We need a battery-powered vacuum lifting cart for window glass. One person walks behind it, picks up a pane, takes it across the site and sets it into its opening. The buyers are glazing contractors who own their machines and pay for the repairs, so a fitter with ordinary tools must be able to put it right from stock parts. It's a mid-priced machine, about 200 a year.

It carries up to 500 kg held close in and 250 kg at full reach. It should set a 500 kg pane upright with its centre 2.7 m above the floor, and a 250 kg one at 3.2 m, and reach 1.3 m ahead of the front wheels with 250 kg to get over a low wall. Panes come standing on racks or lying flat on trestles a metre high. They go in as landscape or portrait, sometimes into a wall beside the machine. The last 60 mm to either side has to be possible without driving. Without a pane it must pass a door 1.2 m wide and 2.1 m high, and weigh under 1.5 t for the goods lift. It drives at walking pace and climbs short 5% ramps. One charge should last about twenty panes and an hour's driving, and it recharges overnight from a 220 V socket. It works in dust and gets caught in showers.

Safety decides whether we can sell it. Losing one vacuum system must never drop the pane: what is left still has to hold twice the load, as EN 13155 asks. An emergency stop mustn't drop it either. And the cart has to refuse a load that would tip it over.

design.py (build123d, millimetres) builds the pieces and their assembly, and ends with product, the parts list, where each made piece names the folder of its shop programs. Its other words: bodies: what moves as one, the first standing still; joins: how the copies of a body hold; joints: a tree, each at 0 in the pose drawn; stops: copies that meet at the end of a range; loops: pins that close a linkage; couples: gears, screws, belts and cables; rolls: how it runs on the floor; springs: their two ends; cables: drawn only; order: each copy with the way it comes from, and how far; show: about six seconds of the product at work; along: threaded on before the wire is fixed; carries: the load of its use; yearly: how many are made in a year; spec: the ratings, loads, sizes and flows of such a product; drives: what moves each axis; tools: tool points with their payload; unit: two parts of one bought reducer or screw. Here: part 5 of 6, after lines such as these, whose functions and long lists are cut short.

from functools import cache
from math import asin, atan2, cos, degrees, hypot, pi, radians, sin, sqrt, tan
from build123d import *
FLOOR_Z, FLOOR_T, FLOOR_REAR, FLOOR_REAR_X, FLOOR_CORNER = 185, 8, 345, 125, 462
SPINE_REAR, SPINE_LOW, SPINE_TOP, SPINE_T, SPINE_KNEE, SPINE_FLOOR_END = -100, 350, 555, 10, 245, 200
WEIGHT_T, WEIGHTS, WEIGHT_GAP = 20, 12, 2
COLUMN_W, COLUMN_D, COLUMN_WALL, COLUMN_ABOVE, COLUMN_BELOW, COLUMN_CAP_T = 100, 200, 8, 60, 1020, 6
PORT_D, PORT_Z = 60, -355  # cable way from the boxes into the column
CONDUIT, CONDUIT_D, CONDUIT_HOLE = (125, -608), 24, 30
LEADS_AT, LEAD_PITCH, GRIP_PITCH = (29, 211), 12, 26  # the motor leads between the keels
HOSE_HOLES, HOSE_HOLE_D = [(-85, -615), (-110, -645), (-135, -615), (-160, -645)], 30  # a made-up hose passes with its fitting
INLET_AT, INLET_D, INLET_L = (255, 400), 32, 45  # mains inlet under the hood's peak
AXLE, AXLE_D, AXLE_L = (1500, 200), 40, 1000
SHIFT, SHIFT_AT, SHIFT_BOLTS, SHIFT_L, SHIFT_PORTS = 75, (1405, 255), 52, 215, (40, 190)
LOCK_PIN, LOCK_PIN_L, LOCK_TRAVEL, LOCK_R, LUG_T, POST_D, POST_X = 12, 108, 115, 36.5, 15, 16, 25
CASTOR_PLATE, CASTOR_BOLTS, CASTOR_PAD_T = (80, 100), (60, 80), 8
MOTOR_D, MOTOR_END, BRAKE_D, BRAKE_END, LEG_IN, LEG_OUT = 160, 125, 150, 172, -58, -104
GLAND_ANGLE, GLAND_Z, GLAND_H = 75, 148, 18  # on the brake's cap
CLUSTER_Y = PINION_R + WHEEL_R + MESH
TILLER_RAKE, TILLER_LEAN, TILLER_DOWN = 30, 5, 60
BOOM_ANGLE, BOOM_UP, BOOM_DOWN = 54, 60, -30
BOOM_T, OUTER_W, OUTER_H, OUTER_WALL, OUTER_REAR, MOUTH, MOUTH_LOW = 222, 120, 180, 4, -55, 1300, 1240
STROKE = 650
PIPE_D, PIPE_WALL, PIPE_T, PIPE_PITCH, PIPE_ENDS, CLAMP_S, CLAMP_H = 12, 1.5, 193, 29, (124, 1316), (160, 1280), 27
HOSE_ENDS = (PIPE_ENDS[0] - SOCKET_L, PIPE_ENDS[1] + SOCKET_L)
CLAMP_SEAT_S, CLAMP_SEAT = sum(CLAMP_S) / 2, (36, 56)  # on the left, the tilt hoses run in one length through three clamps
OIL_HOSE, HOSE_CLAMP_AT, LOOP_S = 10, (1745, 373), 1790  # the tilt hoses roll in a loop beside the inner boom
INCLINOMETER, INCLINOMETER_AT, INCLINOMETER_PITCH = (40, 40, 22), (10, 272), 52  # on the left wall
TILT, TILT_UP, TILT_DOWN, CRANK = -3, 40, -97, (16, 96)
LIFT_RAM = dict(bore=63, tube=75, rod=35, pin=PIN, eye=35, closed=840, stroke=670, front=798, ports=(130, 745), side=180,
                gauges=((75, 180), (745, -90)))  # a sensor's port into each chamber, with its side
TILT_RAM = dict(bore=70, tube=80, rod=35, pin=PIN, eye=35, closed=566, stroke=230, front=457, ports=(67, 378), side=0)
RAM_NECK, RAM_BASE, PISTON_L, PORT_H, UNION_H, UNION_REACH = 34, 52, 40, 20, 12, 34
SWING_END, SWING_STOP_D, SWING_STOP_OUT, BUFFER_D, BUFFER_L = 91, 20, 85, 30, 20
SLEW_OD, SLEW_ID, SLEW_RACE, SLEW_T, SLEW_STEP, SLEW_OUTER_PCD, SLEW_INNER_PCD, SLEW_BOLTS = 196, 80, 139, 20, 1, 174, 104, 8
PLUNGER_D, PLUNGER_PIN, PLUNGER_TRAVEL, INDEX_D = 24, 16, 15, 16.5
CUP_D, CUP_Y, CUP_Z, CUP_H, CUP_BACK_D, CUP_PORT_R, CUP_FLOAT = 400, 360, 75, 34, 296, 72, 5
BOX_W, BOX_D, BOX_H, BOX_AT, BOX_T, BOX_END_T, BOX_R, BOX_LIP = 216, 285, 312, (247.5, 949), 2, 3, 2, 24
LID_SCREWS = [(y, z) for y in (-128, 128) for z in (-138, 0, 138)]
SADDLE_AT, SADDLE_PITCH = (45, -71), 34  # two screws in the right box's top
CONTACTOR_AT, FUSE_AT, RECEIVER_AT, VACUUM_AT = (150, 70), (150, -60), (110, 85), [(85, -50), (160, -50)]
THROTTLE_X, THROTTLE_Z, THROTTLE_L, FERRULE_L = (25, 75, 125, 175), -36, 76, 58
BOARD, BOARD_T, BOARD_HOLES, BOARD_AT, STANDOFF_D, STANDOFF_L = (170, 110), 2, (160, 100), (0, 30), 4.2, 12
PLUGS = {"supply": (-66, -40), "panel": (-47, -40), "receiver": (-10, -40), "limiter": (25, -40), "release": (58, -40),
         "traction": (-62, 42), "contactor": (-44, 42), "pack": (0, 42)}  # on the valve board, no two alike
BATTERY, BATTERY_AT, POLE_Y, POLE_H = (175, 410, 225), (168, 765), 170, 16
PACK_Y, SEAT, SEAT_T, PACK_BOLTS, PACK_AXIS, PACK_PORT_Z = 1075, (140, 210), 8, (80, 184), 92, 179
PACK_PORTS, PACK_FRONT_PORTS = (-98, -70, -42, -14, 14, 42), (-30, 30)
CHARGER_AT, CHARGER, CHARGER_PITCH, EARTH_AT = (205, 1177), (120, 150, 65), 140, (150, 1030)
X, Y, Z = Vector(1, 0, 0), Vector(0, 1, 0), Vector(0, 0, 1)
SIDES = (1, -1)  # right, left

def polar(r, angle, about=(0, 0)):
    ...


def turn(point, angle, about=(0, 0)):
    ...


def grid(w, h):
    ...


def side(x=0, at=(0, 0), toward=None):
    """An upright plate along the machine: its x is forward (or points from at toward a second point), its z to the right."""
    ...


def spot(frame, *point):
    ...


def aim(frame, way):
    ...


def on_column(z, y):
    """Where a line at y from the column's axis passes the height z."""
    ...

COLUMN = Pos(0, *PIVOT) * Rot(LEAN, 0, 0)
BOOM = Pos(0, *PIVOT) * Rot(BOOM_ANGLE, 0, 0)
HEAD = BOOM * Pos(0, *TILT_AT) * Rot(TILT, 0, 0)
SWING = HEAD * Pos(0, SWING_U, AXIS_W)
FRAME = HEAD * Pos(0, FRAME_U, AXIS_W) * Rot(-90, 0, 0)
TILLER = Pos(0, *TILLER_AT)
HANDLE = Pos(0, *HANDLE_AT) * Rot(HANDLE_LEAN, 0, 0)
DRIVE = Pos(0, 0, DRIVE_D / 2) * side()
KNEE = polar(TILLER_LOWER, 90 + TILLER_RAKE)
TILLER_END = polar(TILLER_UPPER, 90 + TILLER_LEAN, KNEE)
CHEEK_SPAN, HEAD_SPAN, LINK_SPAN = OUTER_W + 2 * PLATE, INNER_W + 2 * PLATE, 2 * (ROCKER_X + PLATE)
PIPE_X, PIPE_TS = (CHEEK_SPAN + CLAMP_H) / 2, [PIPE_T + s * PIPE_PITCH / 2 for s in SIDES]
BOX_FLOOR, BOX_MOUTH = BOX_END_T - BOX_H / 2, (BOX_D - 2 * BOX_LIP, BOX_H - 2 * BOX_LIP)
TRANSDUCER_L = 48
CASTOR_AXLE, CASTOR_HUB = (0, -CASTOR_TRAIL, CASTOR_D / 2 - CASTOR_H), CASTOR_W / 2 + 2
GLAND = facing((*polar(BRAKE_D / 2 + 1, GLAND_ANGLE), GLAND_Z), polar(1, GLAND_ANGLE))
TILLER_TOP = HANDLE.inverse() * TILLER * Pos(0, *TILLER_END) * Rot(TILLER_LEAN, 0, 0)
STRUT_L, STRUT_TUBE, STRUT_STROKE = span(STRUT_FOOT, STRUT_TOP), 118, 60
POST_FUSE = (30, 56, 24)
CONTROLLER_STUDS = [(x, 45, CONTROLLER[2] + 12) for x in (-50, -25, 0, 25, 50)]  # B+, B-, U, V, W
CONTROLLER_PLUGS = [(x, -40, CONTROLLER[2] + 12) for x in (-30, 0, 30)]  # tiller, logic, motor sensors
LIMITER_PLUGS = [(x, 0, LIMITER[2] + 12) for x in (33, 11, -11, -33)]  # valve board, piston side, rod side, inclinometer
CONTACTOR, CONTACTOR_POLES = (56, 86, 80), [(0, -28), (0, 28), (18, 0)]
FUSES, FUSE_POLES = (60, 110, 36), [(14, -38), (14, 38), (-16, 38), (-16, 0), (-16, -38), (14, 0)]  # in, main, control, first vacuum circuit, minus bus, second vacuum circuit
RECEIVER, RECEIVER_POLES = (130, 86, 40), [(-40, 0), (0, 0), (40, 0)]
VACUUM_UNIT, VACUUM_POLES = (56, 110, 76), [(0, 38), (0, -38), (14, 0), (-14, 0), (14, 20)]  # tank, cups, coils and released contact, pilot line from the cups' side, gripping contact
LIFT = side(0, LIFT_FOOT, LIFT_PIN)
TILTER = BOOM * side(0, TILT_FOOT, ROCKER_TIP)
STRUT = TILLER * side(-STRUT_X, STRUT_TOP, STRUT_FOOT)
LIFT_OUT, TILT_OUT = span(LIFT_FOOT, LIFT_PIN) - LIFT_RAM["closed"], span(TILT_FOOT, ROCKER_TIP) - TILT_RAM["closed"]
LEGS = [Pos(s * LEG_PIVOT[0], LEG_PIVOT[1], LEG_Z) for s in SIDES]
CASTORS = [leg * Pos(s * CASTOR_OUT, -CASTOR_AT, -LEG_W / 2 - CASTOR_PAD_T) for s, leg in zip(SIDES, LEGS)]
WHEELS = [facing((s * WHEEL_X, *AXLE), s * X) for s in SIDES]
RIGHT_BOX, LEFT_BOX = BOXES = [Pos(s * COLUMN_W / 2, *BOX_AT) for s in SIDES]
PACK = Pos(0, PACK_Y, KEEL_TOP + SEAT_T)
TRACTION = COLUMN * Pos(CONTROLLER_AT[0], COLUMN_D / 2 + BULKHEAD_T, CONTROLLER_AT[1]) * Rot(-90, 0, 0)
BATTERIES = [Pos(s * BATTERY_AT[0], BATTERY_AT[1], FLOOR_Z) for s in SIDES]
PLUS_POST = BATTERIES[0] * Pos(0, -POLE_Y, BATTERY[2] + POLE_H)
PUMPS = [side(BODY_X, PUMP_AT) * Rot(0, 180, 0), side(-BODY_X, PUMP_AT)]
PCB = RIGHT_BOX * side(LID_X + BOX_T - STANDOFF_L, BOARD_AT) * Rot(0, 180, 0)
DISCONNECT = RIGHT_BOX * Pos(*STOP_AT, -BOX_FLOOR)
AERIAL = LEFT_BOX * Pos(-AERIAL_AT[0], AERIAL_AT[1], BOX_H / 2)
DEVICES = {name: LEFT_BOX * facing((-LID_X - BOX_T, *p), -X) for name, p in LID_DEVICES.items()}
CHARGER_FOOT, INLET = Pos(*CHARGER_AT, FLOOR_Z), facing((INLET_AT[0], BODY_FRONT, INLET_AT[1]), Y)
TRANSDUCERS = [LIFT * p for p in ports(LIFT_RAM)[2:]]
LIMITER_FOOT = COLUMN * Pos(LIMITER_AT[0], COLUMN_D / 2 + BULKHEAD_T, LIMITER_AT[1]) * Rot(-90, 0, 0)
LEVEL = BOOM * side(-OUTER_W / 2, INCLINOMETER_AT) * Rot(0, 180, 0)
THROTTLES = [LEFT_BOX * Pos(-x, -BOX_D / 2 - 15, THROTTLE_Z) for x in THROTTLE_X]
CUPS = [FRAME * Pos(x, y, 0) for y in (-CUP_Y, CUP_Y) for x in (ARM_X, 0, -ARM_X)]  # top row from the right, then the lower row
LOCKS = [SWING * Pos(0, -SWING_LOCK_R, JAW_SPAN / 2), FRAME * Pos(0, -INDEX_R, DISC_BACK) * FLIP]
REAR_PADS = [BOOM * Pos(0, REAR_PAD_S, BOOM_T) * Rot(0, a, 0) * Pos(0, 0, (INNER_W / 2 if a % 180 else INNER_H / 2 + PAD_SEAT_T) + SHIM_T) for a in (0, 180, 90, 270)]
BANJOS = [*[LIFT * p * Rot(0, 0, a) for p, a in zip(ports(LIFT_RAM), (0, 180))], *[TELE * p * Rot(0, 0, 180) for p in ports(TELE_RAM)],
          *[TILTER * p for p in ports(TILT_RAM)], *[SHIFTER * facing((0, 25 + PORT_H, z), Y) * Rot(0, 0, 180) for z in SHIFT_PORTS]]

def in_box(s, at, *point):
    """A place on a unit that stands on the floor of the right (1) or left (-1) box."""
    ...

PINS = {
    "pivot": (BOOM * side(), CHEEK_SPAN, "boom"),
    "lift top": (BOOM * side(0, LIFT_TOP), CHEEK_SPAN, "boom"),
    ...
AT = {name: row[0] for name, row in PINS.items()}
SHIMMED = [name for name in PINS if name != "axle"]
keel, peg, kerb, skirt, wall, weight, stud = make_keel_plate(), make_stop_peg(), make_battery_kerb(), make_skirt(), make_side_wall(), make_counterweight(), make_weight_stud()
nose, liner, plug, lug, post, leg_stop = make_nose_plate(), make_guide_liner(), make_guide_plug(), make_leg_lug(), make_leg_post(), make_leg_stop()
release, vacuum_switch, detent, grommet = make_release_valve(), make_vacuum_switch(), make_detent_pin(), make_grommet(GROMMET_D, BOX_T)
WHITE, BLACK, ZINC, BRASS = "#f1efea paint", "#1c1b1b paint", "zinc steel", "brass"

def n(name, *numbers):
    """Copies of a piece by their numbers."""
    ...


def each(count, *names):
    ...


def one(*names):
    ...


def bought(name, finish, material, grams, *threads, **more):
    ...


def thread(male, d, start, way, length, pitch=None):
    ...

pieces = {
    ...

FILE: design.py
    **{name: bought(f"open grommet, {size}", "black rubber", "rubber", grams) for name, size, grams in (
        ("Grommet", "bore 8, groove 12 x 2", 1), ("Bulkhead grommet", "bore 26, groove 30 x 6", 3), ("Front grommet", "bore 26, groove 30 x 15", 5),
        ("Boom grommet", "bore 16, groove 20 x 4", 2), ("Conduit grommet", "bore 26, groove 30 x 6", 3), ("Port grommet", "bore 56, groove 60 x 10", 8))},
    "Cord grip": bought("cord grip block, four ways of 9 mm, two M6 in a steel foot", "black plastic", "PA6-GF30", 70, *[thread(False, 6, (s * GRIP_PITCH / 2, 0, 0), Z, 10) for s in SIDES]),
    "Hood bush": bought("flanged steel compression limiter sleeve 6.4 x 12 x 4.6, flange 17", ZINC, "steel", 4),
    "Liner washer": bought("large or penny washer ISO7093 M6, 18 x 1.6, zinc steel", ZINC, "steel", 3),
    "Rod washer": bought("large or penny washer ISO7093 M12, 37 x 3, zinc steel", ZINC, "steel", 22),
    "Battery": bought("sealed lead-acid battery 12 V 120 Ah", "#2f3134 plastic", "lead and ABS", 34000, *[thread(False, 8, (0, s * POLE_Y, BATTERY[2] + POLE_H), -Z, 12) for s in SIDES]),
    "Post fuse": bought("battery-post fuse holder 58 V, two ways, 250 A and 30 A, M8", "#b3201b plastic", "PA6-GF30", 130, thread(True, 8, (0, 0, 0), -Z, 10)),
    "Earth lug": bought("crimp ring terminal M6, 2.5 mm2, on a toothed washer", "tin-plated steel", "copper", 2),
    "Battery cushion": bought("self-adhesive EPDM strip 100 x 30 x 2", "black rubber", "rubber", 7),
    "Traction controller": bought("brushless traction controller 24 V 150 A, with brake and contactor outputs and a charger inhibit input", "#26282b plastic", "aluminium", 1500),
    "Charger": bought("sealed battery charger IP65, 220 V to 24 V 18 A, fused, earthed case, drive-inhibit contact", "aluminium", "aluminium", 1900),
    "Mains inlet": bought("panel mains inlet IP67 with screw cap, 250 V 16 A, three poles, M32x1.5", "#1f4fa8 plastic", "PA6", 55, thread(True, INLET_D, (0, 0, 0), -Z, 28, 1.5)),
    "Inlet nut": bought("slotted ring or lock nut M32x1.5, 42 x 6", "black plastic", "PA6-GF30", 5, thread(False, INLET_D, (0, 0, 0), Z, 6, 1.5)),
}


def caps(*names):
    return [f"Pin cap-{2 * list(PINS).index(name) + k}" for name in names for k in (1, 2)]


def cap_screws(*names):
    return [c.replace("Pin cap", "Cap screw") for c in caps(*names)]


def shims(*names):
    return [c.replace("Pin cap", "Pin shim") for c in caps(*[name for name in names if name in SHIMMED])]


def capped(body):
    names = [name for name, row in PINS.items() if row[2] == body]
    return shims(*names) + caps(*names) + cap_screws(*names)


SIDE_NAMES = {1: "right", 2: "left"}
bodies = {
    "chassis": ["Floor-1"],
    "axle": [*one("Axle", "Guide tube", "Right axle end", "Left axle end", "Shift rod", "Rod washer", "Rod spigot", "Shift rod screw"), *each(2, "Guide plug", "Wheel bearings"), *each(4, "Axle end screw"), *capped("axle")],
    **{f"{s} wheel": [f"Front tyre-{k}", f"Front rim-{k}"] for k, s in SIDE_NAMES.items()},
    **{f"{s} leg": [f"Stabiliser leg-{k}", f"Leg sleeve-{k}", f"Leg cap-{k}", f"Castor pad-{k}", f"Castor plate-{k}", *n("Castor bolt", *range(4 * k - 3, 4 * k + 1))] for k, s in SIDE_NAMES.items()},
    **{f"{s} leg lock": [f"Leg lock pin-{k}"] for k, s in SIDE_NAMES.items()},
    **{f"{s} castor": [f"Castor fork-{k}"] for k, s in SIDE_NAMES.items()},
    **{f"{s} castor wheel": [f"Castor wheel-{k}"] for k, s in SIDE_NAMES.items()},
    "fork": [*one("Fork plate", "Spindle", "Drive case", "Drive cover", "Drive stator", "Drive brake", "Brake gland", "Dust cap", "Key", "Tiller hub", "Clevis base", "Hub bolt", "Tiller sensor", "Tiller pin"),
             "Stop peg-3", "Strut bolt-2", "Strut spacer-2", *each(2, "Drive bearing", "Taper cone", "Ring nut", "Clevis ear", "Tiller stop"), *each(4, "Fork screw"), *capped("fork")],
    "drive wheel": one("Drive hub", "Drive tyre"),
    "drive gear": ["Drive cluster gear-1"],
    "drive rotor": ["Drive rotor-1"],
    "tiller": [*one("Tiller arm", "Strut boss", "Strut bolt", "Strut spacer", "Handle body", "Belly button", "Horn rocker", "Battery gauge", "Handle screw", "Handle nut"), *each(2, "Tiller bush", "Thumb throttle", "Loop grip")],
    "strut tube": ["Strut tube-1"],
    "strut rod": ["Strut rod-1"],
    "boom": [*one("Outer boom", "Tail cap", "Lug bridge", "Right collar", "Left collar", "Collar top", "Collar tie", "Hose tray", "Clamp seat", "Mouth top pad", "Main pin", "Lift pin", "Telescope barrel", "Inclinometer"),
             *each(2, "Tail side", "Cheek", "Lift lug", "Mouth side pad", "Top pad screw", "Top pad insert", "Cheek pin", "Pivot shim", "Roller shim", "Lift spacer", "Cheek spacer"),
             *each(2, "Boom pipe", "Pipe clamp", "Inclinometer screw"), *each(4, "Side pad screw", "Side pad insert", "Boom grommet", "Pipe union"),
             *each(3, "Mouth shim", "Hose clamp"), *each(5, "Clamp bolt"), *n("Banjo", 3, 4), *capped("boom")],
    "roller": ["Roller-1", *each(2, "Roller bush")],
    "lift barrel": ["Lift barrel-1", *each(2, "Pressure sensor", "Banjo")],
    "lift rod": ["Lift rod-1"],
    "inner boom": [*one("Inner boom", "Inner cap", "Arm tie", "Tip pin", "Telescope rod"), "Hose clamp-4", "Clamp bolt-6", *each(3, "Head pin"),
                   *each(2, "Head plate", "Pad seat", "Seat shim", "Rear shim", "Rear pad", "Rear side pad", "Tip spacer"), *each(4, "Rear pad screw", "Rear side screw"), *n("Eye spacer", 3, 4), *capped("inner boom")],
    "tilt barrel": ["Tilt barrel-1", *n("Banjo", 5, 6)],
    "tilt rod": ["Tilt rod-1"],
    "rocker": [*one("Hinge boss", "Link pin"), *each(2, "Rocker plate", "Hinge bush"), *capped("rocker")],
    "links": [*each(2, "Arched link"), *each(4, "Link bush")],
    "carrier": [*one("Upper jaw", "Lower jaw", "Carrier web", "Swing pin", "Link spacer", "Plunger body"), "Hinge boss-2", "Link pin-2", *n("Hinge bush", 3, 4), *each(2, "Carrier side"), *capped("carrier")],
    "swing lock": ["Plunger pin-1"],
    "yoke": [*one("Rotary disc", "Slewing inner ring", "Union stator"), "Plunger body-2", *each(2, "Swing lug", "Swing bush", "Swing stop", "Swing buffer", "Union screw"), *each(SLEW_BOLTS, "Inner ring screw")],
    "rotation lock": ["Plunger pin-2"],
    "frame": [*one("Centre plate", "Index ring", "Slewing outer ring", "Union rotor"), *each(2, "Rail", "Inner brace", "Outer brace", "Stub arm", "Cup arm", "Manifold"), *each(4, "Rail end", "Arm clamp"),
              *each(6, "Stem sleeve", "Cup spring", "Access plug", "Manifold bolt"), *each(SLEW_BOLTS, "Outer ring screw"), *each(16, "Arm stud", "Arm nut")],
    **{f"cup {k}": [f"{name}-{k}" for name in ("Cup plate", "Cup pad", "Stem washer", "Stem nut", "Cup valve", "Valve handle")] for k in range(1, 7)},
}
CUP_ARMS = ["Cup arm-1", "Stub arm-1", "Cup arm-2", "Cup arm-1", "Stub arm-2", "Cup arm-2"]


def join(kind, host, *others):
    return [[other, host, kind] for other in others]


def weld(host, *others):
    """MAG fillet welds."""
    return join("weld", host, *others)


joins = [
    *weld("Floor-1", *each(2, "Skirt", "Side skirt", "Keel plate", "Side wall", "Cross rib", "Lug backer"), *each(4, "Lug gusset"), *each(8, "Battery kerb"), "Front plate-1"),  # the kerbs on their outer sides only
    *weld("Bulkhead-1", "Column-1", *each(2, "Side wall")),
    *weld("Column-1", "Column cap-1", "Pivot boss-1"),
    *weld("Front plate-1", *each(2, "Nose plate", "Side wall")),
    *weld("Steering tube-1", "Spine top-1", "Spine bottom-1"),
    *[j for k in (1, 2) for j in (
        *weld(f"Keel plate-{k}", *one("Column", "Spine top", "Spine bottom", "Spine end", "Pack seat", "Front plate"), f"Stop peg-{k}", *n("Weight stud", k, k + 2)),  # the studs from inside, on the loose plate
        *weld(f"Side skirt-{k}", f"Leg lug-{k}", f"Leg stop-{k}", *each(2, "Cross rib")), *weld(f"Side wall-{k}", f"Leg lug-{k + 2}", f"Lug backer-{k}"), *weld(f"Leg post-{k}", *n("Leg lug", k, k + 2)),
        *weld(f"Lug backer-{k}", *n("Lug gusset", k, k + 2)), *weld(f"Swing stop-{k}", *each(2, "Swing lug")), *join("glue", f"Swing stop-{k}", f"Swing buffer-{k}"),
        *weld(f"Stabiliser leg-{k}", f"Leg sleeve-{k}", f"Leg cap-{k}", f"Castor pad-{k}"), *weld("Guide tube-1", f"Guide plug-{k}"),
        *weld(f"Clevis ear-{k}", "Clevis base-1", *each(2, "Tiller stop")), *weld(f"Tail side-{k}", "Outer boom-1", "Tail cap-1"), *weld(f"Lift lug-{k}", "Outer boom-1", "Lug bridge-1"),
        *weld(f"Head plate-{k}", "Inner boom-1", "Arm tie-1"), *weld(f"Rocker plate-{k}", "Hinge boss-1"), *weld(f"Carrier side-{k}", "Hinge boss-2", "Upper jaw-1", "Lower jaw-1", "Carrier web-1"),
        *weld(f"Rail-{k}", *each(2, "Inner brace", "Outer brace"), "Centre plate-1", f"Stub arm-{k}", *n("Rail end", k, k + 2)), *weld(f"Inner brace-{k}", "Centre plate-1"),
        *join("press", f"Nose plate-{k}", f"Axle bush-{k}"), *join("press", f"Arched link-{k}", *n("Link bush", k, k + 2)), *join("press", f"Swing lug-{k}", f"Swing bush-{k}"),
        *join("press", f"Hinge boss-{k}", *n("Hinge bush", 2 * k - 1, 2 * k)))],
    *weld("Fork plate-1", "Spindle-1", "Stop peg-3"), *weld("Tiller hub-1", "Clevis base-1"), *weld("Tiller arm-1", "Strut boss-1"),
    *weld("Outer boom-1", *each(2, "Cheek"), *one("Right collar", "Left collar", "Collar top", "Collar tie", "Clamp seat")), *weld("Inner boom-1", "Inner cap-1", *each(2, "Pad seat")), *weld("Left collar-1", "Hose tray-1"),
    *weld("Rotary disc-1", *each(2, "Swing lug")), *weld("Centre plate-1", "Index ring-1"), *[j for k, arm in enumerate(CUP_ARMS) for j in weld(arm, f"Stem sleeve-{k + 1}")],
    *[j for k, s in enumerate(("Right", "Left")) for j in (
        *weld(f"{s} box-1", f"{s} box top-1", f"{s} box bottom-1"), *weld(f"{s} box top-1", f"Box lip-{2 * k + 1}"), *weld(f"{s} box bottom-1", f"Box lip-{2 * k + 2}"),
        *join("glue", f"{s} lid-1", f"Lid gasket-{k + 1}"))],
    *join("glue", "Transmitter-1", *each(2, "Transmitter magnet")), *join("magnet", "Left box-1", *each(2, "Transmitter magnet")),
    *[j for k, arm in enumerate(CUP_ARMS) for j in join("snap", arm, f"Access plug-{k + 1}")],
    *join("press", "Pivot boss-1", *each(2, "Pivot bush")), *join("press", "Roller-1", *each(2, "Roller bush")), *join("press", "Tiller arm-1", *each(2, "Tiller bush")),
    *join("press", "Steering tube-1", *each(2, "Taper cup"), "Shaft seal-1"), *[[f"Valve handle-{k}", f"Cup valve-{k}", "press"] for k in range(1, 7)],
    *join("press", "Right lid-1", *each(4, "Standoff")), *join("press", "Right box-1", *each(6, "Lid nut")), *join("press", "Left box-1", *each(12, "Lid nut")[6:]),
    *[j for k in (1, 2) for j in join("press", f"Side wall-{k}", *n("Hood nut", k, k + 2))],
    # The knurled inserts are melted in with a hot tip
    *join("press", "Mouth top pad-1", *each(2, "Top pad insert")), *[j for k in (1, 2) for j in join("press", f"Mouth side pad-{k}", *n("Side pad insert", 2 * k - 1, 2 * k))],
    *[[f"Battery cushion-{k}", f"Battery kerb-{k}", "glue"] for k in range(1, 9)],
    *join("snap", "Left box-1", *each(2, "Grommet")), *join("snap", "Bulkhead-1", "Conduit grommet-1", *each(4, "Bulkhead grommet")),
    *join("snap", "Front plate-1", *each(2, "Front grommet")), *join("snap", "Outer boom-1", *each(4, "Boom grommet")), *join("snap", "Column-1", *each(2, "Port grommet")),
    *[j for k in (1, 2) for j in join("clamp", f"Boom pipe-{k}", *each(2, "Pipe clamp"))],
    *[j for k in (1, 2) for j in join("press", f"Boom pipe-{k}", *n("Pipe union", 2 * k - 1, 2 * k))],  # a push fit: seal and toothed collet grip the pipe all round
]


def joint(name, kind, on, moves, place, axis=Z, limits=None, **more):
    return {"name": name, "type": kind, "on": on, "moves": moves, "at": list(place.position), "axis": list(aim(place, axis)), **({"range": list(limits)} if limits else {}), **more}


joints = [
    joint("side shift", "slide", "chassis", "axle", AT["axle"], Z, (-SHIFT, SHIFT)),
    *[joint(f"{s} wheel", "hinge", "axle", f"{s} wheel", side(WHEELS[k - 1].position.X, AXLE)) for k, s in SIDE_NAMES.items()],
    joint("steering", "hinge", "chassis", "fork", Pos(0, 0, SPINE_LOW), Z, (-90, 90)),
    joint("drive", "hinge", "fork", "drive wheel", DRIVE),
    joint("drive gear", "hinge", "fork", "drive gear", DRIVE * Pos(CLUSTER_Y, 0)),
    joint("drive rotor", "hinge", "fork", "drive rotor", DRIVE),
    joint("tiller", "hinge", "fork", "tiller", AT["tiller"], Z, (0, TILLER_DOWN), holds_by=["Strut tube-1", "Strut rod-1"]),
    joint("strut swing", "hinge", "tiller", "strut tube", STRUT),
    joint("strut stroke", "slide", "strut tube", "strut rod", STRUT, X, (2 - STRUT_STROKE, 2)),
    joint("lift", "hinge", "chassis", "boom", AT["pivot"], Z, (BOOM_DOWN - BOOM_ANGLE, BOOM_UP - BOOM_ANGLE)),
    joint("lift barrel swing", "hinge", "chassis", "lift barrel", LIFT),
    joint("lift stroke", "slide", "lift barrel", "lift rod", LIFT, X, (-LIFT_OUT, LIFT_RAM["stroke"] - LIFT_OUT)),
    joint("telescope", "slide", "boom", "inner boom", BOOM * Pos(0, MOUTH, BOOM_T), Y, (-STROKE, 0)),
    joint("roller", "hinge", "boom", "roller", AT["roller"]),
    joint("tilt", "hinge", "inner boom", "carrier", AT["tilt"], Z, (TILT_DOWN, TILT_UP)),
    joint("rocker", "hinge", "inner boom", "rocker", AT["rocker"]),
    joint("link swing", "hinge", "rocker", "links", AT["rocker tip"]),
    joint("tilt barrel swing", "hinge", "inner boom", "tilt barrel", TILTER),
    joint("tilt stroke", "slide", "tilt barrel", "tilt rod", TILTER, X, (-TILT_OUT, TILT_RAM["stroke"] - TILT_OUT)),
    joint("swing lock", "slide", "carrier", "swing lock", LOCKS[0], Z, (0, PLUNGER_TRAVEL)),
    joint("swing", "hinge", "carrier", "yoke", SWING, Z, (-SWING_END, SWING_END), after={"swing lock": PLUNGER_TRAVEL}, holds_by=["Plunger pin-1", "Swing lug-1"]),
    joint("rotation lock", "slide", "yoke", "rotation lock", LOCKS[1], Z, (0, PLUNGER_TRAVEL)),
    joint("rotation", "hinge", "yoke", "frame", FRAME, Z, None, after={"rotation lock": PLUNGER_TRAVEL}, holds_by=["Plunger pin-2", "Index ring-1"]),
    *[joint(f"cup {k + 1}", "slide", "frame", f"cup {k + 1}", cup, Z, (-CUP_FLOAT, 0)) for k, cup in enumerate(CUPS)],
    *[j for k, s in SIDE_NAMES.items() for j in (
        joint(f"{s} leg lock", "slide", "chassis", f"{s} leg lock", LEGS[k - 1] * Pos(0, -LOCK_R), Z, (0, LOCK_TRAVEL), comes_out=True),
        joint(f"{s} leg", "hinge", "chassis", f"{s} leg", LEGS[k - 1], Z * SIDES[k - 1], (0, 90), after={f"{s} leg lock": LOCK_TRAVEL}, holds_by=[f"Leg lock pin-{k}", f"Stabiliser leg-{k}"]),
        joint(f"{s} castor", "hinge", f"{s} leg", f"{s} castor", CASTORS[k - 1]),
        joint(f"{s} castor wheel", "hinge", f"{s} castor", f"{s} castor wheel", CASTORS[k - 1] * Pos(*CASTOR_AXLE), X))],
]
stops = [{"joint": name, "at": at, "between": list(two)} for name, at, *two in [
    ("steering", 90, "Stop peg-3", "Stop peg-1"), ("steering", -90, "Stop peg-3", "Stop peg-2"),
    ("swing", -SWING_END, "Swing buffer-1", "Lower jaw-1"), ("swing", SWING_END, "Swing buffer-2", "Lower jaw-1"),
    ("tiller", 0, "Tiller arm-1", "Tiller stop-1"), ("tiller", TILLER_DOWN, "Tiller arm-1", "Tiller stop-2"),
    *[("side shift", s * SHIFT, "Shift rod-1", "Shift barrel-1") for s in SIDES], *[("telescope", at, "Telescope rod-1", "Telescope barrel-1") for at in (0, -STROKE)],
    *[(f"{s} leg", at, f"Stabiliser leg-{k}", f"{stop}-{k}") for k, s in SIDE_NAMES.items() for at, stop in ((0, "Leg stop"), (90, "Leg post"))],
    *[(f"cup {k}", at, f"{name}-{k}", f"Stem sleeve-{k}") for k in range(1, 7) for at, name in ((0, "Stem washer"), (-CUP_FLOAT, "Cup plate"))]]]
loops = [{"between": list(two), "at": list(place.position), "axis": list(X)} for place, *two in [
    (AT["lift top"], "lift rod", "boom"), (AT["rocker tip"], "tilt rod", "rocker"), (AT["crank"], "links", "carrier"), (STRUT * Pos(STRUT_L, 0), "strut rod", "fork")]]


def put(way, travel, *copies, **more):
    return {"put": list(copies), "from": list(Vector(way).normalized()), "travel": travel, **more}


def first(*copies):
    return {"put": list(copies)}


def group(name, *steps):
    return {"group": name, "steps": list(steps)}


def route(copy, *moves):
    return {"put": [copy], "path": [list(move) for move in moves]}


def both(travel, copies, way=X):
    """Right and left copies in turn, each from its own side."""
    return [put(way, travel, *copies[0::2]), put(-way, travel, *copies[1::2])]


def pinned(name, pin_copy, way=X):
    return [put(way, PINS[name][1] + 10, pin_copy), *both(10, shims(name), way), *both(10, caps(name), way), *both(25, cap_screws(name), way)]


def clinched(s, start):
    """The six nuts of a box, pressed in behind its lips."""
    return [route(f"Lid nut-{start + k}", -s * X * 10, -Y * y / 4, s * X * 40) for k, (y, _) in enumerate(LID_SCREWS)]


def halves(travel, copies, way=X):
    """The first half of the copies from one side, the rest from the other."""
    half = len(copies) // 2
    return [put(way, travel, *copies[:half]), put(-way, travel, *copies[half:])]


S, T = aim(BOOM, Y), aim(BOOM, Z)  # along the boom, and above it
U, W = aim(HEAD, Y), aim(HEAD, Z)  # along the head's axis, and above it
UP, AHEAD = aim(COLUMN, Z), aim(COLUMN, Y)
PAD_WAYS = [aim(p, Z) for p in REAR_PADS]

# Screws in tapped steel that have no lock nut are set with threadlocker. Welded groups are bored, tapped and coated before their next part goes on
order = [
    # Chassis weldment
    first("Floor-1"), put(-Z, 60, *each(2, "Cross rib")), put(-Z, 60, "Skirt-1"), put(-Z, 60, "Skirt-2"), put(-Z, 60, *each(2, "Side skirt")),
    *[group(f"keel {k}", first(f"Keel plate-{k}"), put(s * X, 30, *n("Weight stud", k, k + 2))) for k, s in zip((1, 2), SIDES)],
    group("steering head", first("Steering tube-1"), put(-Z, 30, "Spine bottom-1"), put(Z, 30, "Spine top-1")),
    group("column", first("Column-1"), put(UP, 20, "Column cap-1"), put(X, 130, "Pivot boss-1")),
    group("backbone", first("@keel 2"), put(X, 110, "@steering head"), put(X, 110, "Spine end-1"), put(X, 130, "@column"), put(X, 40, "@keel 1"), put(-Z, 30, *n("Stop peg", 1, 2))),
    put(Z, 60, "@backbone"), put(AHEAD + UP * 0.3, 60, "Bulkhead-1"), put(Y, 30, "Front plate-1"), put(Y, 30, *each(2, "Nose plate")), put(Z, 30, "Pack seat-1", *each(8, "Battery kerb")),
    *both(30, each(2, "Side wall")), put(Z, 60, *each(2, "Lug backer")), put(Z, 60, *each(4, "Lug gusset")),
    *both(30, each(2, "Leg stop")), *both(90, n("Leg lug", 1, 2)), *both(90, each(2, "Leg post")), *both(90, n("Leg lug", 3, 4)),
    *both(30, each(2, "Pivot bush")), *both(30, each(2, "Axle bush")), *both(10, each(4, "Hood nut"), -X),
    put(-AHEAD, 20, "Conduit grommet-1", *each(4, "Bulkhead grommet")), put(Y, 20, *each(2, "Front grommet")), put(-Y, 80, "Cord grip-1"), put(-Z, 20, *each(2, "Grip screw")),

    # Front axle
    *both(20, each(2, "Guide liner"), -X), *halves(10, each(8, "Liner washer"), -X), *halves(30, each(8, "Liner screw"), -X),
    *[step for k, s in zip((1, 2), SIDES) for step in (
        group(f"shoe {k}", first(f"Guide shoe-{k}"), put(-Z, 5, f"Guide shim-{k}"), put(-Z, 15, f"Guide pad-{k}"), put(-Z, 25, *n("Guide pad screw", 2 * k - 1, 2 * k))),
        route(f"@shoe {k}", -Z * 15, s * X * 70))],
    group("shift cylinder", first("Shift barrel-1", "Shift rod-1"), put(Z, 20, *n("Banjo", 7, 8))),
    route("@shift cylinder", X * 172, Z * 200), put(-X, 40, *each(4, "Shift bolt")),
    group("guide", first("Guide tube-1"), *both(30, each(2, "Guide plug"))), put(X, 620, "@guide"), put(X, 750, "Axle-1"),
    put(X, 150, "Right axle end-1"), put(-X, 150, "Left axle end-1"), *halves(45, each(4, "Axle end screw")),
    put(Z, 50, "Rod washer-1"), put(-X, 25, "Rod spigot-1"), put(-X, 45, "Shift rod screw-1"),
    *[put(s * X, 130, f"Front tyre-{k}", f"Front rim-{k}", f"Wheel bearings-{k}") for k, s in zip((1, 2), SIDES)], *both(10, caps("axle")), *both(25, cap_screws("axle")),

    # Stabilisers
    *[step for k, s in zip((1, 2), SIDES) for step in (
        group(f"leg {k}", first(f"Stabiliser leg-{k}"), put(Z, 70, f"Leg sleeve-{k}"), put(-Y, 20, f"Leg cap-{k}"), put(-Z, 20, f"Castor pad-{k}"), put(-Z, 30, f"Castor plate-{k}", f"Castor fork-{k}", f"Castor wheel-{k}"),
              *[route(f"Castor bolt-{4 * k - 3 + j}", -Z * 11, X * x * 3) for j, (x, _) in enumerate(grid(*CASTOR_BOLTS))]),
        put(s * X - Y, 130, f"@leg {k}"))],
    put(Z, 10, *n("Leg washer", 1, 2)), put(Z, 10, *n("Leg washer", 3, 4)), put(Z, 130, *each(2, "Leg bolt")), put(-Z, 30, *n("Leg washer", 5, 6)),
    put(-Z, 25, *each(2, "Leg nut washer")), put(-Z, 25, *each(2, "Leg nut")), put(Z, LOCK_TRAVEL, *each(2, "Leg lock pin")),

    # Steering and drive
    put(-Z, 40, "Taper cup-1"), put(Z, 30, "Taper cup-2"), put(-Z, 40, "Taper cone-1"), put(-Z, 15, "Shaft seal-1"),
    group("fork", first("Fork plate-1"), put(Z, 20, "Spindle-1", "Stop peg-3"),
          put(-Z, 20, *one("Drive case", "Drive cover", "Drive stator", "Drive rotor", "Drive cluster gear", "Drive brake", "Brake gland", "Drive hub", "Drive tyre"), *each(2, "Drive bearing")),
          put(Z, 30, *each(4, "Fork screw"))),
    put(-Z, 300, "@fork"), put(Z, 95, "Taper cone-2"), put(Z, 75, "Dust cap-1"), put(Z, 70, "Ring nut-1"), put(Z, 60, "Ring nut-2"), put(X, 15, "Key-1"),
    group("clevis", first("Tiller hub-1"), put(Z, 20, "Clevis base-1"), put(Z, 20, *each(2, "Clevis ear")), put(X, 75, *each(2, "Tiller stop")), put(X, 20, "Tiller sensor-1")),
    put(Z, 70, "@clevis"), route("Hub bolt-1", Z * 35, Y * 60),
    group("tiller", first("Tiller arm-1"), put(-X, 20, "Strut boss-1"), *both(20, each(2, "Tiller bush")),
          put(aim(HANDLE * TILLER_TOP, Z), 60, *one("Handle body", "Belly button", "Horn rocker", "Battery gauge"), *each(2, "Thumb throttle", "Loop grip")), put(X, 80, "Handle screw-1"), put(-X, 20, "Handle nut-1")),
    put((0, *KNEE), 130, "@tiller"), *pinned("tiller", "Tiller pin-1"), put(-X, 20, *each(2, "Strut spacer")), put(-X, 20, "Strut tube-1", "Strut rod-1"), put(-X, 25, *each(2, "Strut bolt")),

    # Lift cylinder, counterweights, and what the hood hides
    group("lift cylinder", first("Lift barrel-1", "Lift rod-1"), put(aim(BANJOS[0], Z), 20, "Pressure sensor-1", *n("Banjo", 1, 2)), put(-X, 20, "Pressure sensor-2")),
    put(Z, 560, "@lift cylinder"), put(Y, 60, *n("Eye spacer", 1, 2)), *pinned("lift foot", "Foot pin-1"),
    *[step for k in range(WEIGHTS) for step in both(WEIGHT_T * (WEIGHTS - k) + 10, n("Counterweight", 2 * k + 1, 2 * k + 2))],
    *both(15, each(4, "Weight cap")), *both(45, each(4, "Weight screw")),
    put(AHEAD, 30, "Traction controller-1", "Load limiter-1"), put(AHEAD, 20, *each(2, "Controller screw", "Limiter screw")),
    put(Z, 330, "Charger-1"), put(Z, 20, *each(2, "Charger screw")), put(Z, 10, "Earth lug-1"), put(Z, 20, "Earth screw-1"),

    put(Y, 50, "Mains inlet-1"), put(-Y, 40, "Inlet nut-1"),
    put(Z, 100, *each(2, "Vacuum tank")), put(Z, 20, *each(2, "Tank screw")), put(Z, 20, *each(2, "Water trap")),
    put(Z, 40, *each(8, "Battery cushion")), *[route(battery, Z * 400, Y * 750) for battery in each(2, "Battery")], put(Z, 20, "Post fuse-1"),
    put(Z, 270, *each(2, "Battery rod")), put(-Z, 20, *n("Battery nut", 3, 4)), put(Z, 30, "Battery bar-1"), put(Z, 25, *each(2, "Battery nut")),
    put(Z, 250, *each(2, "Vacuum pump")), *halves(20, each(8, "Wall screw")), put(Z, 200, "Power pack-1"), put(Z, 20, *each(4, "Pack screw")),

    # Boxes
    group("right box", first("Right box-1"), *clinched(1, 1), put(Z, 20, "Right box top-1"), put(-Z, 20, "Right box bottom-1"), put(X, 10, *n("Box lip", 1, 2))),
    group("left box", first("Left box-1"), *clinched(-1, 7), put(Z, 20, "Left box top-1"), put(-Z, 20, "Left box bottom-1"), put(-X, 10, *n("Box lip", 3, 4)), put(-Y, 20, *each(4, "Throttle valve")),
          *[route(screw, Y * 40, -X * BOX_W) for screw in each(4, "Throttle screw")], *both(20, each(8, "Hose end"), Z), put(-Y, 20, *each(2, "Grommet"))),
    put(X, 30, "@right box"), put(-X, 30, "@left box"), *halves(BOX_W + 20, each(8, "Box screw")), *both(BOX_W + 20, each(2, "Port grommet")),
    route("Loom saddle-1", -Z * 25, X * 200), put(Z, 15, *each(2, "Saddle screw")), route("Disconnect-1", -Z * 48, X * 160), put(Z, 25, "Panel nut-1"), put(Z, 25, "Mushroom-1"),
    *[route(unit, Z * 25, X * 120) for unit in one("Line contactor", "Fuse block")],
    put(Z, 45, "Aerial-1"), route("Panel nut-2", -Z * 45, -X * 160), route("Radio receiver-1", Z * 25 - Y * 20, -X * 190),
    route("Release valve-1", Z * 25, -X * 180), route("Release valve-2", Z * 25, -X * 110),
    put(-Z, 15, *each(10, "Unit screw")),
    group("right lid", first("Right lid-1"), put(X, 20, *each(4, "Standoff")), put(-X, 20, "Lid gasket-1"), put(-X, 10, "Valve board-1"), put(-X, 10, *each(4, "Board screw"))),
    group("left lid", first("Left lid-1"), put(X, 10, "Lid gasket-2"), put(-X, 45, *one("Alarm", "Overload lamp", "Lowering key"), *each(2, "Key switch", "Vacuum switch", "Vacuum gauge")),
          put(X, 40, *each(2 + len(DEVICES), "Panel nut")[2:])),
    put(X, 50, "@right lid"), put(-X, 50, "@left lid"), *halves(12, each(12, "Lid screw")),

    # Boom, on the bench
    group("inner boom", first("Inner boom-1"), put(S, 20, "Inner cap-1"), *both(20, each(2, "Head plate")), put(-S, 30, "Arm tie-1"), *both(20, each(2, "Pad seat"), T),
          put(-X, 20, "Hose clamp-4"), put(-X, 40, "Clamp bolt-6"),
          *[put(way, 20, pad) for way, pad in zip(2 * PAD_WAYS, each(2, "Seat shim", "Rear shim", "Rear pad", "Rear side pad"))],
          *[put(way, 20, *each(4, "Rear pad screw", "Rear side screw")[2 * k:2 * k + 2]) for k, way in enumerate(PAD_WAYS)]),
    group("top pad", first("Mouth top pad-1"), put(T, 15, *each(2, "Top pad insert")), put(T, 5, "Mouth shim-1")),
    *[group(f"side pad {k}", first(f"Mouth side pad-{k}"), put(s * X, 10, *n("Side pad insert", 2 * k - 1, 2 * k)), put(s * X, 5, f"Mouth shim-{k + 1}")) for k, s in zip((1, 2), SIDES)],
    group("roller", first("Roller-1"), *both(30, each(2, "Roller bush"))),
    group("telescope cylinder", first("Telescope barrel-1", "Telescope rod-1"), put(aim(BANJOS[2], Z), 20, *n("Banjo", 3, 4))),
    group("boom", first("Outer boom-1"), put(-S, 20, "Tail cap-1"), *both(20, each(2, "Tail side")), *both(20, each(2, "Cheek")), *both(20, each(2, "Lift lug")), put(T, 110, "Lug bridge-1"),
          put(-T, 20, "Collar tie-1"), put(X, 20, "Right collar-1"), put(-X, 20, "Left collar-1"), put(T, 20, "Collar top-1"), put(-X, 20, "Hose tray-1", "Clamp seat-1"),
          *halves(25, each(4, "Boom grommet")), put(S, 520, "@inner boom"), route("@top pad", S * 90, T * 60), route("@side pad 1", S * 110, X * 60), route("@side pad 2", S * 110, -X * 60),
          put(T, 30, *each(2, "Top pad screw")), *halves(25, each(4, "Side pad screw")),
          put(-T, 80, "@roller"), put(-T, 80, *each(2, "Roller shim")), *pinned("roller", "Cheek pin-2"),
          put(-T, 220, "@telescope cylinder"), put(-T, 200, *each(2, "Cheek spacer", "Tip spacer")), *pinned("tele foot", "Cheek pin-1"), *pinned("tele tip", "Tip pin-1"),
          put(T, 60, *each(2, "Pipe clamp"), *each(3, "Hose clamp")), put(S, 1200, *each(2, "Boom pipe")), put(X, 40, *n("Clamp bolt", 1, 2)), put(-X, 40, *n("Clamp bolt", 3, 4, 5)),
          *both(25, each(4, "Pipe union"), -S), put(-X, 20, "Inclinometer-1"), put(-X, 15, *each(2, "Inclinometer screw"))),
    put(Z, 300, "@boom"), put(-T, 160, *each(2, "Pivot shim")), *pinned("pivot", "Main pin-1"), put(Y, 120, *each(2, "Lift spacer")), *pinned("lift top", "Lift pin-1"),

    # Tilt linkage
    group("rocker", first("Hinge boss-1"), *both(30, each(2, "Rocker plate")), *both(30, n("Hinge bush", 1, 2))),
    group("carrier", first("Carrier side-2"), put(X, 70, "Carrier web-1"), put(X, 70, "Upper jaw-1", "Lower jaw-1"), put(X, 30, "Carrier side-1"), put(X, 110, "Hinge boss-2"), *both(30, n("Hinge bush", 3, 4))),
    *[group(f"link {k}", first(f"Arched link-{k}"), put(X, 20, *n("Link bush", k, k + 2))) for k in (1, 2)],
    group("tilt cylinder", first("Tilt barrel-1", "Tilt rod-1"), put(aim(BANJOS[4], Z), 20, *n("Banjo", 5, 6))),
    group("linkage", first("@carrier"), put(W, 120, "@link 1", "@link 2"), put(W, 120, "Link spacer-1"), *pinned("crank", "Link pin-2"),
          put(-S, 120, "@rocker"), put(-S, 120, "@tilt cylinder"), *pinned("rocker tip", "Link pin-1")),
    put(T, 420, "@linkage"), put(T, 90, *n("Eye spacer", 3, 4)), *pinned("tilt foot", "Head pin-1"), *pinned("rocker", "Head pin-2"), *pinned("tilt", "Head pin-3"),

    # Cup frame and wrist
    group("yoke", first("Rotary disc-1"), put(-U, 20, *each(2, "Swing lug")), put(W, 130, *each(2, "Swing stop")), *both(20, each(2, "Swing bush"), W),
          put(-W, 25, *each(2, "Swing buffer")), put(U, 45, "Union stator-1", "Union rotor-1"), put(U, 70, *each(2, "Union screw"))),
    *[group(f"arm {k}", first(f"Cup arm-{k}"), put(U, 20, *n("Stem sleeve", 2 * k - 1, 2 * k + 2))) for k in (1, 2)],
    *[group(f"cup {k}", first(f"Cup plate-{k}", f"Cup pad-{k}"), put(-U, 20, f"Cup valve-{k}", f"Valve handle-{k}")) for k in range(1, 7)],
    group("frame", first("Centre plate-1"), put(-U, 30, "Index ring-1"), *both(20, each(2, "Inner brace")), *both(20, each(2, "Rail"), W), put(U, 60, *each(2, "Outer brace")),
          *both(20, each(2, "Stub arm"), W), *halves(20, each(4, "Rail end")), put(U, 20, *n("Stem sleeve", 2, 5)),
          put(-U, 30, "Slewing outer ring-1", "Slewing inner ring-1"), put(-U, 35, *each(SLEW_BOLTS, "Outer ring screw")), put(-U, 70, "@yoke"), put(U, 60, *each(SLEW_BOLTS, "Inner ring screw")),
          put(-U, 40, "Plunger body-2", "Plunger pin-2"), put(U, 50, *each(2, "Manifold")), *halves(75, each(6, "Manifold bolt")),
          *halves(20, each(16, "Arm stud")), put(X, 90, "@arm 1"), put(-X, 90, "@arm 2"), *halves(40, each(4, "Arm clamp")), *halves(30, each(16, "Arm nut")),
          put(U, 30, *each(6, "Cup spring")), put(U, 70, *[f"@cup {k}" for k in range(1, 7)]),
          put(-U, 50, *each(6, "Stem washer")), put(-U, 50, *each(6, "Stem nut")), put(-U, 10, *each(6, "Access plug"))),
    put(U, 160, "@frame"), *pinned("swing", "Swing pin-1", W), put(W, 40, "Plunger body-1", "Plunger pin-1"),

    # Hood and transmitter
    route("Hood-1", Z * 8, Y * 420, Z * 300), *both(10, each(4, "Hood bush")), *both(15, each(4, "Hood screw")),
    group("transmitter", first("Transmitter-1", "Transmitter stop-1"), put(-Y, 10, *each(2, "Transmitter magnet"))), put(Y, 20, "@transmitter"),
]


# ================================================================ cables and hoses
def run(d, finish, *way, bend=4):
    """A cable through corners, each rounded to so many diameters; a body's name holds for the corners after it."""
    body, corners = "chassis", []
    for item in way:
        if isinstance(item, str):
            body = item
        else:
            corners.append((body, Vector(item)))
    legs = [b - a for (_, a), (_, b) in zip(corners, corners[1:])]
    halves = [0, *[radians(u.get_angle(v)) / 2 for u, v in zip(legs, legs[1:])], 0]
    shares = [leg.length / (tan(a) + tan(b) + 1e-9) for leg, a, b in zip(legs, halves, halves[1:])]
    points = [(*corners[0], legs[0])]
    for k in range(1, len(legs)):
        (body, p), u, v = corners[k], legs[k - 1].normalized(), legs[k].normalized()
        reach = min(bend * d, shares[k - 1], shares[k]) * tan(halves[k])
        middle = [(body, p + (v - u).normalized() * reach * tan(halves[k] / 2), u + v)] if halves[k] > 0.55 else []
        points += [(body, p - u * reach, u), *middle, (body, p + v * reach, v)]
    points.append((*corners[-1], legs[-1]))
    kept = [point for point, after in zip(points, points[1:]) if (after[1] - point[1]).length > 0.5] + points[-1:]
    return {"d": d, "finish": finish, "through": [[body, list(p), list(way.normalized())] for body, p, way in kept]}


def leave(place, point, way, length):
    """A terminal or port, and a point straight out from it."""
    return [spot(place, *point), spot(place, *point) + aim(place, way) * length]


def reach(*terminal):
    return leave(*terminal)[::-1]


def spots(place, *points):
    return [spot(place, *p) for p in points]


def coil(place, a, b, r, turns):
    """The corners of a recoil hose from a to b."""
    a, b, count = Vector(a), Vector(b), 6 * turns
    axis = Plane(a, x_dir=(b - a).cross(Z), z_dir=b - a).location
    return [spot(place * axis, *polar(r / cos(pi / 6), 60 * k + 30), (b - a).length * k / count) for k in range(count + 1)]


def through_port(s, y, z, length=45):
    """From inside the right (1) or left (-1) box to its port in the column."""
    return spot(COLUMN, s * (COLUMN_W / 2 + length), y, PORT_Z + z)


def down_column(s, x, y, z, top, length=45):
    """Out of a box, down the column, forward between the keels and up under the hood."""
    low = TUNNEL[1] + y
    return [through_port(s, y, z, length), spot(COLUMN, x, y, PORT_Z + z), (x, on_column(low, y), low), (x, TUNNEL[0] - y, low), (x, TUNNEL[0] - y, top)]


def across(y, z, right=45, left=45):
    return [through_port(1, y, z, right), through_port(-1, y, z, left)]


def pole(s, at, size, p, length):
    return leave(in_box(s, at), (*p, size[2] + 12), Z, length)


def fuse(k, length):
    return pole(1, FUSE_AT, FUSES, FUSE_POLES[k], length)


def contactor(k, length):
    return pole(1, CONTACTOR_AT, CONTACTOR, CONTACTOR_POLES[k], length)


def release(j, k, length):
    return pole(-1, VACUUM_AT[j], VACUUM_UNIT, VACUUM_POLES[k], length)


def receiver(k, length):
    return pole(-1, RECEIVER_AT, RECEIVER, RECEIVER_POLES[k], length)


def device(name, length, y=0, z=0):
    return leave(Pos(0, y, z) * DEVICES[name], (0, 0, -38), -Z, length)


def plug(name, length):
    return leave(PCB, (*PLUGS[name], BOARD_T), Z, length)


def charger(x, length, z=35):
    return leave(CHARGER_FOOT, (x, -CHARGER[1] / 2, z), -Y, length)


def post(k, s, length, way=Z):
    """The front (1) or rear (-1) post of a battery; a second lug leaves it sideways."""
    return leave(BATTERIES[k], Vector(0, s * POLE_Y, BATTERY[2] + POLE_H) + (way * 10 - Z * 6) * (way != Z), way, length)


def stud(k, length, way=Z):
    return leave(TRACTION, Vector(CONTROLLER_STUDS[k]) + (way * 7 - Z * 4) * (way != Z), way, length)


def socket(k, length):
    return leave(TRACTION, CONTROLLER_PLUGS[k], Z, length)


def limiter(k, length):
    return leave(LIMITER_FOOT, LIMITER_PLUGS[k], Z, length)


def pump_stud(x, length, way=-Y):
    return leave(PACK, Vector(x, -37, PACK_AXIS + 85) + (way * 6 + Y * 4) * (way != -Y), way, length)


def oil_port(k, length):
    return leave(PACK, (PACK_PORTS[k], -65, PACK_PORT_Z + 10 * (k == 0)), -Y, length)


def union(k, length):
    return leave(BANJOS[k], (UNION_REACH, 0, UNION_H), X, length)


def throttle_end(k, s, length):
    return leave(THROTTLES[k], (0, 0, s * (THROTTLE_L / 2 + FERRULE_L)), s * Z, length)


def boom_loop(k):
    """The slack loop from the left box to the boom's cheek, ahead of the tiller's sweep and under that of its grips."""
    out, y = -330 - 22 * (k % 3), 72 + 14 * (k // 3)
    return [(out, y, 1135 - 11 * (k % 3)), (out, y + 10, 1270 + 11 * (k % 3)), "boom", spot(BOOM, -84 - 11 * (k // 2), -50 + 14 * (k % 2), 45)]


def tilt_hose(k, *way):
    """In one length from its throttle: along the boom and the tray, round a bend that rolls back by half the telescope's stroke, and through the clamp on the head plate."""
    low, high, x = PIPE_TS[k], HOSE_CLAMP_AT[1] - SIDES[k] * PIPE_PITCH / 2, -(HEAD_SPAN + CLAMP_H) / 2
    tip = LOOP_S + (high - low) / 2
    along = spots(BOOM, (-104, 10 + 14 * k, low - 10), *[(-PIPE_X, s, low) for s in (HOSE_ENDS[0], CLAMP_SEAT_S, CLAMP_S[1], tip)], (x, tip, high))
    return run(OIL_HOSE, SHEATH, *throttle_end(2 + k, 1, 70), *boom_loop(2 + k), *along, "inner boom", spot(BOOM, x, way[0], high), *way[1:], bend=12)


def motor_lead(k, start, up):
    """A loop of 600 under the counterweights for the steering, then forward between the keels."""
    x, z = LEADS_AT[0] + LEAD_PITCH * (0.5 - k % 2), LEADS_AT[1] + LEAD_PITCH * (k // 2 - 0.5)
    return ["fork", *start, (150 + 14 * k, 50 - 8 * k, 325), "chassis", (215 + 12 * k, 90 - 6 * k, 335), (215 + 12 * k, 190 + 12 * k, 335), (x, 225, z + 25), (x, 330, z), (x, 606 - 12 * (k // 2), z), (x, 600 - 12 * (k // 2), up)]


TUNNEL = (570, 255)  # where the cables rise under the hood, and their height between the keels
COIL_X, COIL_T, COIL_S, COIL_R, COIL_TURNS, CUP_COIL_R, CUP_COIL_Z = 120, (252, 180), (1440, 2400), 35, 10, 22, 78
RED, BLUE, GREEN, YELLOW, GREY, SHEATH, CLEAR_HOSE = "#b3201b plastic", "#1f4fa8 plastic", "#1f8a4c plastic", "#d9b21a plastic", "#77797b plastic", "black rubber", "#e6e2de plastic"
TILLER_WAY = spots(TILLER, (0, *polar(13, TILLER_LEAN, TILLER_END)), (0, *KNEE), *[(0, *turn((along, -15.5), 90 + TILLER_RAKE)) for along in (90, -48)])
BRAKE_LOOP = [(162, 122, 270), (170, 122, 198), (178, 50, 198), (182, 50, 280)]  # the brake lead's spare turn
CONDUIT_WAY = [(12, 62, 655), (78, 190, 694), *leave(COLUMN, (CONDUIT[0], COLUMN_D / 2 - 70, CONDUIT[1]), Y, 110)]
BOOM_COILS = [coil(BOOM, *[(COIL_X, along, t) for along in COIL_S], COIL_R, COIL_TURNS) for t in COIL_T]
# Each cup's hose: its manifold and outlet, the ends of its coil, the turns.
CUP_HOSES = [(0, 1, (225, -100), (470, -235), 7), (1, -1, (-150, -115), (-195, -215), 3), (0, 0, (-280, -100), (-570, -110), 8),
             (1, 0, (230, 245), (450, 268), 6), (0, -1, (-205, 120), (-195, 215), 2), (1, 1, (-270, 70), (-570, 110), 8)]

# Supply: two 12 V 120 Ah batteries in series, 24 V, fused on the plus post: 250 A for the cart, 30 A for the charger (18 A), whose case is bonded to the floor.
#   On the mains, the charger's inhibit lead stops the traction controller.
# Control and vacuum leads have two cores or more, their return going to the minus bus; each is drawn as one line
# Drive rail, 24 V 200 A, 35 mm2: battery, main fuse, mushroom disconnect, line contactor, traction controller, power pack (110 A). The mushroom cuts it; the brake then falls in.
# Control rail, 24 V 10 A: fuse, the mushroom's auxiliary contact, control key, valve board, radio receiver.
# Run rail, 24 V 5 A, behind the receiver's stop relay, which the transmitter's stop or a lost link drops: every coil, and the traction controller's key input.
#   The controller switches the line contactor's coil. The lowering key, while held, feeds this rail and the lowering coil without the radio, but through the limiter.
# Load limiter (control rail, 0.2 A, by the board's limiter plug; a lead to each sensor): it takes the lift's net force from both pressures, so the pilot pressure of lowering
#   (11 to 18 bar at the rated load) doesn't count, and its lever from the inclinometer. At each angle it passes the moment of 550 kg with the boom in: 16.8 kN m level, which is 390 kg with it out.
#   Above that it lights the lamp and cuts raise, telescope out, tilt and side shift; lower and telescope in always stay, unless lowering takes the moment past 18 kN m
#   (430 kg level and out, where 586 kg would tip the cart): then it cuts lower and gives raise back. It ends raise at 60 degrees, 12 mm before the ram's own end.
# Vacuum rails, two of 24 V 5 A, live after a stop: each has its fuse, its pole of the vacuum key, its vacuum switch and its pump (2.5 A), which keeps the tank charged.
#   Raise and telescope out are fed by one of two chains on the board: both valves released, or both switches under -0.8 bar on the cups' side. One circuit alone closes neither.
#   The alarm sounds, on its own cell, while either valve grips and either switch has less vacuum or no supply; so a valve that fails to grip both locks the lift and warns.
# Release valves (0.2 A): bistable, so that they stay gripping, or stay released with their tanks shut off. One radio button grips; each release coil needs two, one at either end.
# Drive motor (three phases, 150 A peak), Hall sensors and brake: traction controller, by the motor leads. Throttles, belly button, horn, gauge and tiller switch: its tiller socket, by the conduit.
# Eight valve coils (1.2 A), the pump contactor and the speed controller's fast input: valve board, by the pack harness. Unless the fast button is held the pump turns at a sixth of its speed:
#   all of its 1 l/min goes to the cylinder (28 mm/s at the cups, 0.2 kW at the rated load) and none over the relief valve. At 70 C in the tank, or with a hot motor, only creep is left.
cables = [
    run(12, SHEATH, *post(0, 1, 55), *post(1, 1, 55)[::-1]),
    run(12, RED, *fuse(0, 75), (165, 165, 935), (130, 250, 941), *down_column(1, 0, -14, -12, 498, 30), *reach(PLUS_POST, (0, 0, POST_FUSE[2] + 6), Z, 42)),
    run(12, RED, *fuse(1, 40), *reach(DISCONNECT, (0, -22, -74), -Z, 45)),
    run(12, RED, *leave(DISCONNECT, (0, 22, -74), -Z, 35), *contactor(0, 35)[::-1]),
    run(12, RED, *contactor(1, 52), (130, 345, 940), *down_column(1, 0, 0, -18, 520, 62), (60, 620, 590), *stud(0, 75)[::-1]),
    run(12, SHEATH, *post(1, -1, 110), (-90, 540, 560), (50, 545, 560), (100, 640, 610), *stud(1, 110)[::-1]),
    run(12, RED, *stud(0, 60, Y), (140, 640, 505), *pump_stud(175, 120)[::-1]),
    run(12, SHEATH, *stud(1, 60, Y), (185, 640, 505), *pump_stud(205, 120)[::-1]),
    run(5, RED, *charger(20, 118), (225, 989, 452), (225, 700, 452), *reach(PLUS_POST, (0, 12 + POST_FUSE[1] / 2, 12), Y, 35)),
    run(4, GREEN, *charger(-40, 20, 20), *reach(Pos(*EARTH_AT, FLOOR_Z), (0, 7, 2), Y, 18)),
    run(5, SHEATH, *charger(40, 118), (245, 989, 505), *pump_stud(205, 45, X)[::-1]),
    run(8, BLUE, *leave(INLET, (0, 0, -INLET_L), -Z, 40), (240, 1165, 300), (185, 1055, 300), *charger(-20, 47)[::-1]),
    run(4, GREY, *charger(0, 118), (205, 989, 452), (205, 700, 452), (225, 640, 660), *reach(TRACTION * Pos(8, 0), CONTROLLER_PLUGS[1], Z, 70)),
    run(6, SHEATH, *fuse(4, 40), (110, 170, 925), *down_column(1, 14, -24, 2, 470, 30), (60, 560, 475), (165, 545, 470), *stud(1, 40, Y)[::-1]),
    run(5, RED, *fuse(2, 50), *reach(DISCONNECT, (-20, -10, -62), -Z, 30)),
    run(5, RED, *leave(DISCONNECT, (-20, 10, -62), -Z, 25), *across(-20, 15, 35, 60), *device("control key", 60, 0, 5)[::-1]),
    run(5, RED, *plug("supply", 50), (140, 300, 985), *across(20, 15, 35, 60), *device("control key", 40, 0, -5)[::-1]),
    *[lead for k, s in enumerate(SIDES) for lead in (
        run(5, RED, *fuse(3 + 2 * k, 60), (120, 215 + 8 * k, 960), *across(-12, 8 - 6 * k, 35, 50), *device("vacuum key", 60, 4 * s, 5)[::-1]),
        run(5, RED, *device("vacuum key", 45 - 10 * k, 4 * s, -5), *device(f"switch {k + 1}", 45 - 10 * k, 6, 0)[::-1]),
        run(4, GREY, *plug("panel", 50 + 5 * k), (150, 294, 992 - 5 * k), *across(2, 10 - 5 * k, 40, 70), *device(f"switch {k + 1}", 52, -4, 5)[::-1]),
        run(6, BLUE, *plug("release", 60 + 6 * k), (130, 272, 955 - 6 * k), *across(10, 6 - 6 * k, 30, 35), *release(k, 2, 60)[::-1]))],
    run(7, GREY, *plug("panel", 60), (150, 300, 1000), *across(8, 12, 40, 70), *device("lowering key", 60, 0, 4)[::-1]),
    run(4, YELLOW, *device("lowering key", 25, 5, -3), *device("lamp", 25)[::-1]),
    # The alarm's loop: both valves' gripping contacts side by side, then both switches' rest contacts side by side.
    run(4, YELLOW, *device("alarm", 30, 4), *release(0, 4, 60)[::-1]),
    run(4, YELLOW, *release(0, 4, 30), *release(1, 4, 30)[::-1]),
    run(4, YELLOW, *release(1, 4, 45), *device("switch 2", 26, 4, -5)[::-1]),
    run(4, YELLOW, *device("switch 2", 20, 0, 6), *device("switch 1", 20, 3, 3)[::-1]),
    run(4, YELLOW, *device("switch 1", 30, 0, 6), *device("alarm", 30, -4)[::-1]),
    run(7, YELLOW, *plug("limiter", 45), (150, 260, 925), *down_column(1, 24, -8, 10, 600, 40), *limiter(0, 60)[::-1]),
    run(5, YELLOW, *limiter(1, 75), (-62, 640, 500), "lift barrel", (-55, 800, 440), *reach(TRANSDUCERS[0], (0, 0, TRANSDUCER_L), Z, 36)),
    run(5, YELLOW, *limiter(2, 50), (-120, 570, 690), "lift barrel", *spots(LIFT, (450, 0, -44), (660, 0, -44), (700, 0, -140)), *reach(TRANSDUCERS[1], (0, 0, TRANSDUCER_L), Z, 34)),
    run(5, SHEATH, *limiter(3, 45), *spots(COLUMN, *[(HOSE_HOLES[3][0] - 9, COLUMN_D / 2 + y, HOSE_HOLES[3][1]) for y in (70, -60)]), (-200, 98, 720), (-200, 98, 1030), *boom_loop(6),
        spot(BOOM, -100, -75, 200), *reach(LEVEL, (INCLINOMETER[0] / 2 + 12, 12, INCLINOMETER[2] - 8), X, 50), bend=8),
    run(5, BLUE, *plug("contactor", 45), *contactor(2, 37)[::-1]),
    run(7, GREY, *plug("traction", 60), (196, 177, 1021), *spots(RIGHT_BOX, *[(SADDLE_AT[0] + x, SADDLE_AT[1], -BOX_FLOOR - 12) for x in (45, -32)]), *down_column(1, 14, 24, 0, 600, 30), (120, 560, 690), *socket(1, 70)[::-1]),
    run(10, GREY, *plug("pack", 50), (150, 335, 1010), *down_column(1, 0, 14, -12, 470, 62), (70, 570, 470), (95, 700, 480), (100, 990, 540), *reach(PACK, (62, 0, PACK_PORT_Z), X, 42)),
    run(10, GREY, *plug("receiver", 55), (130, 272, 975), *across(0, 18, 30, 60), *receiver(2, 110)[::-1]),
    run(4, SHEATH, *leave(AERIAL, (0, 0, -38), -Z, 30), *receiver(1, 160)[::-1]),
    *[run(6, SHEATH, *device(f"switch {k + 1}", 70, 0, -6), *down_column(-1, -28, 14 + 9 * k, -14 + 10 * k, 640 + 20 * k, 40), (s * 250, 600, 650 + 20 * k), *reach(PUMPS[k], (0, 45, 38), Y, 60)) for k, s in enumerate(SIDES)],
    *[run(9, colour, *motor_lead(k, leave(DRIVE, (0, MOTOR_D / 2 + 20, 72 + 19 * k), Y, 50 - 6 * k), 520 + 14 * k), (120, 660 + 12 * k, 560 + 14 * k), *stud(2 + k, 140 + 12 * k)[::-1]) for k, colour in enumerate((RED, GREEN, YELLOW))],
    run(6, SHEATH, *motor_lead(3, [*leave(DRIVE * GLAND, (0, 0, GLAND_H), Z, 30), *BRAKE_LOOP], 620), (140, 600, 680), *socket(2, 100)[::-1], bend=6),
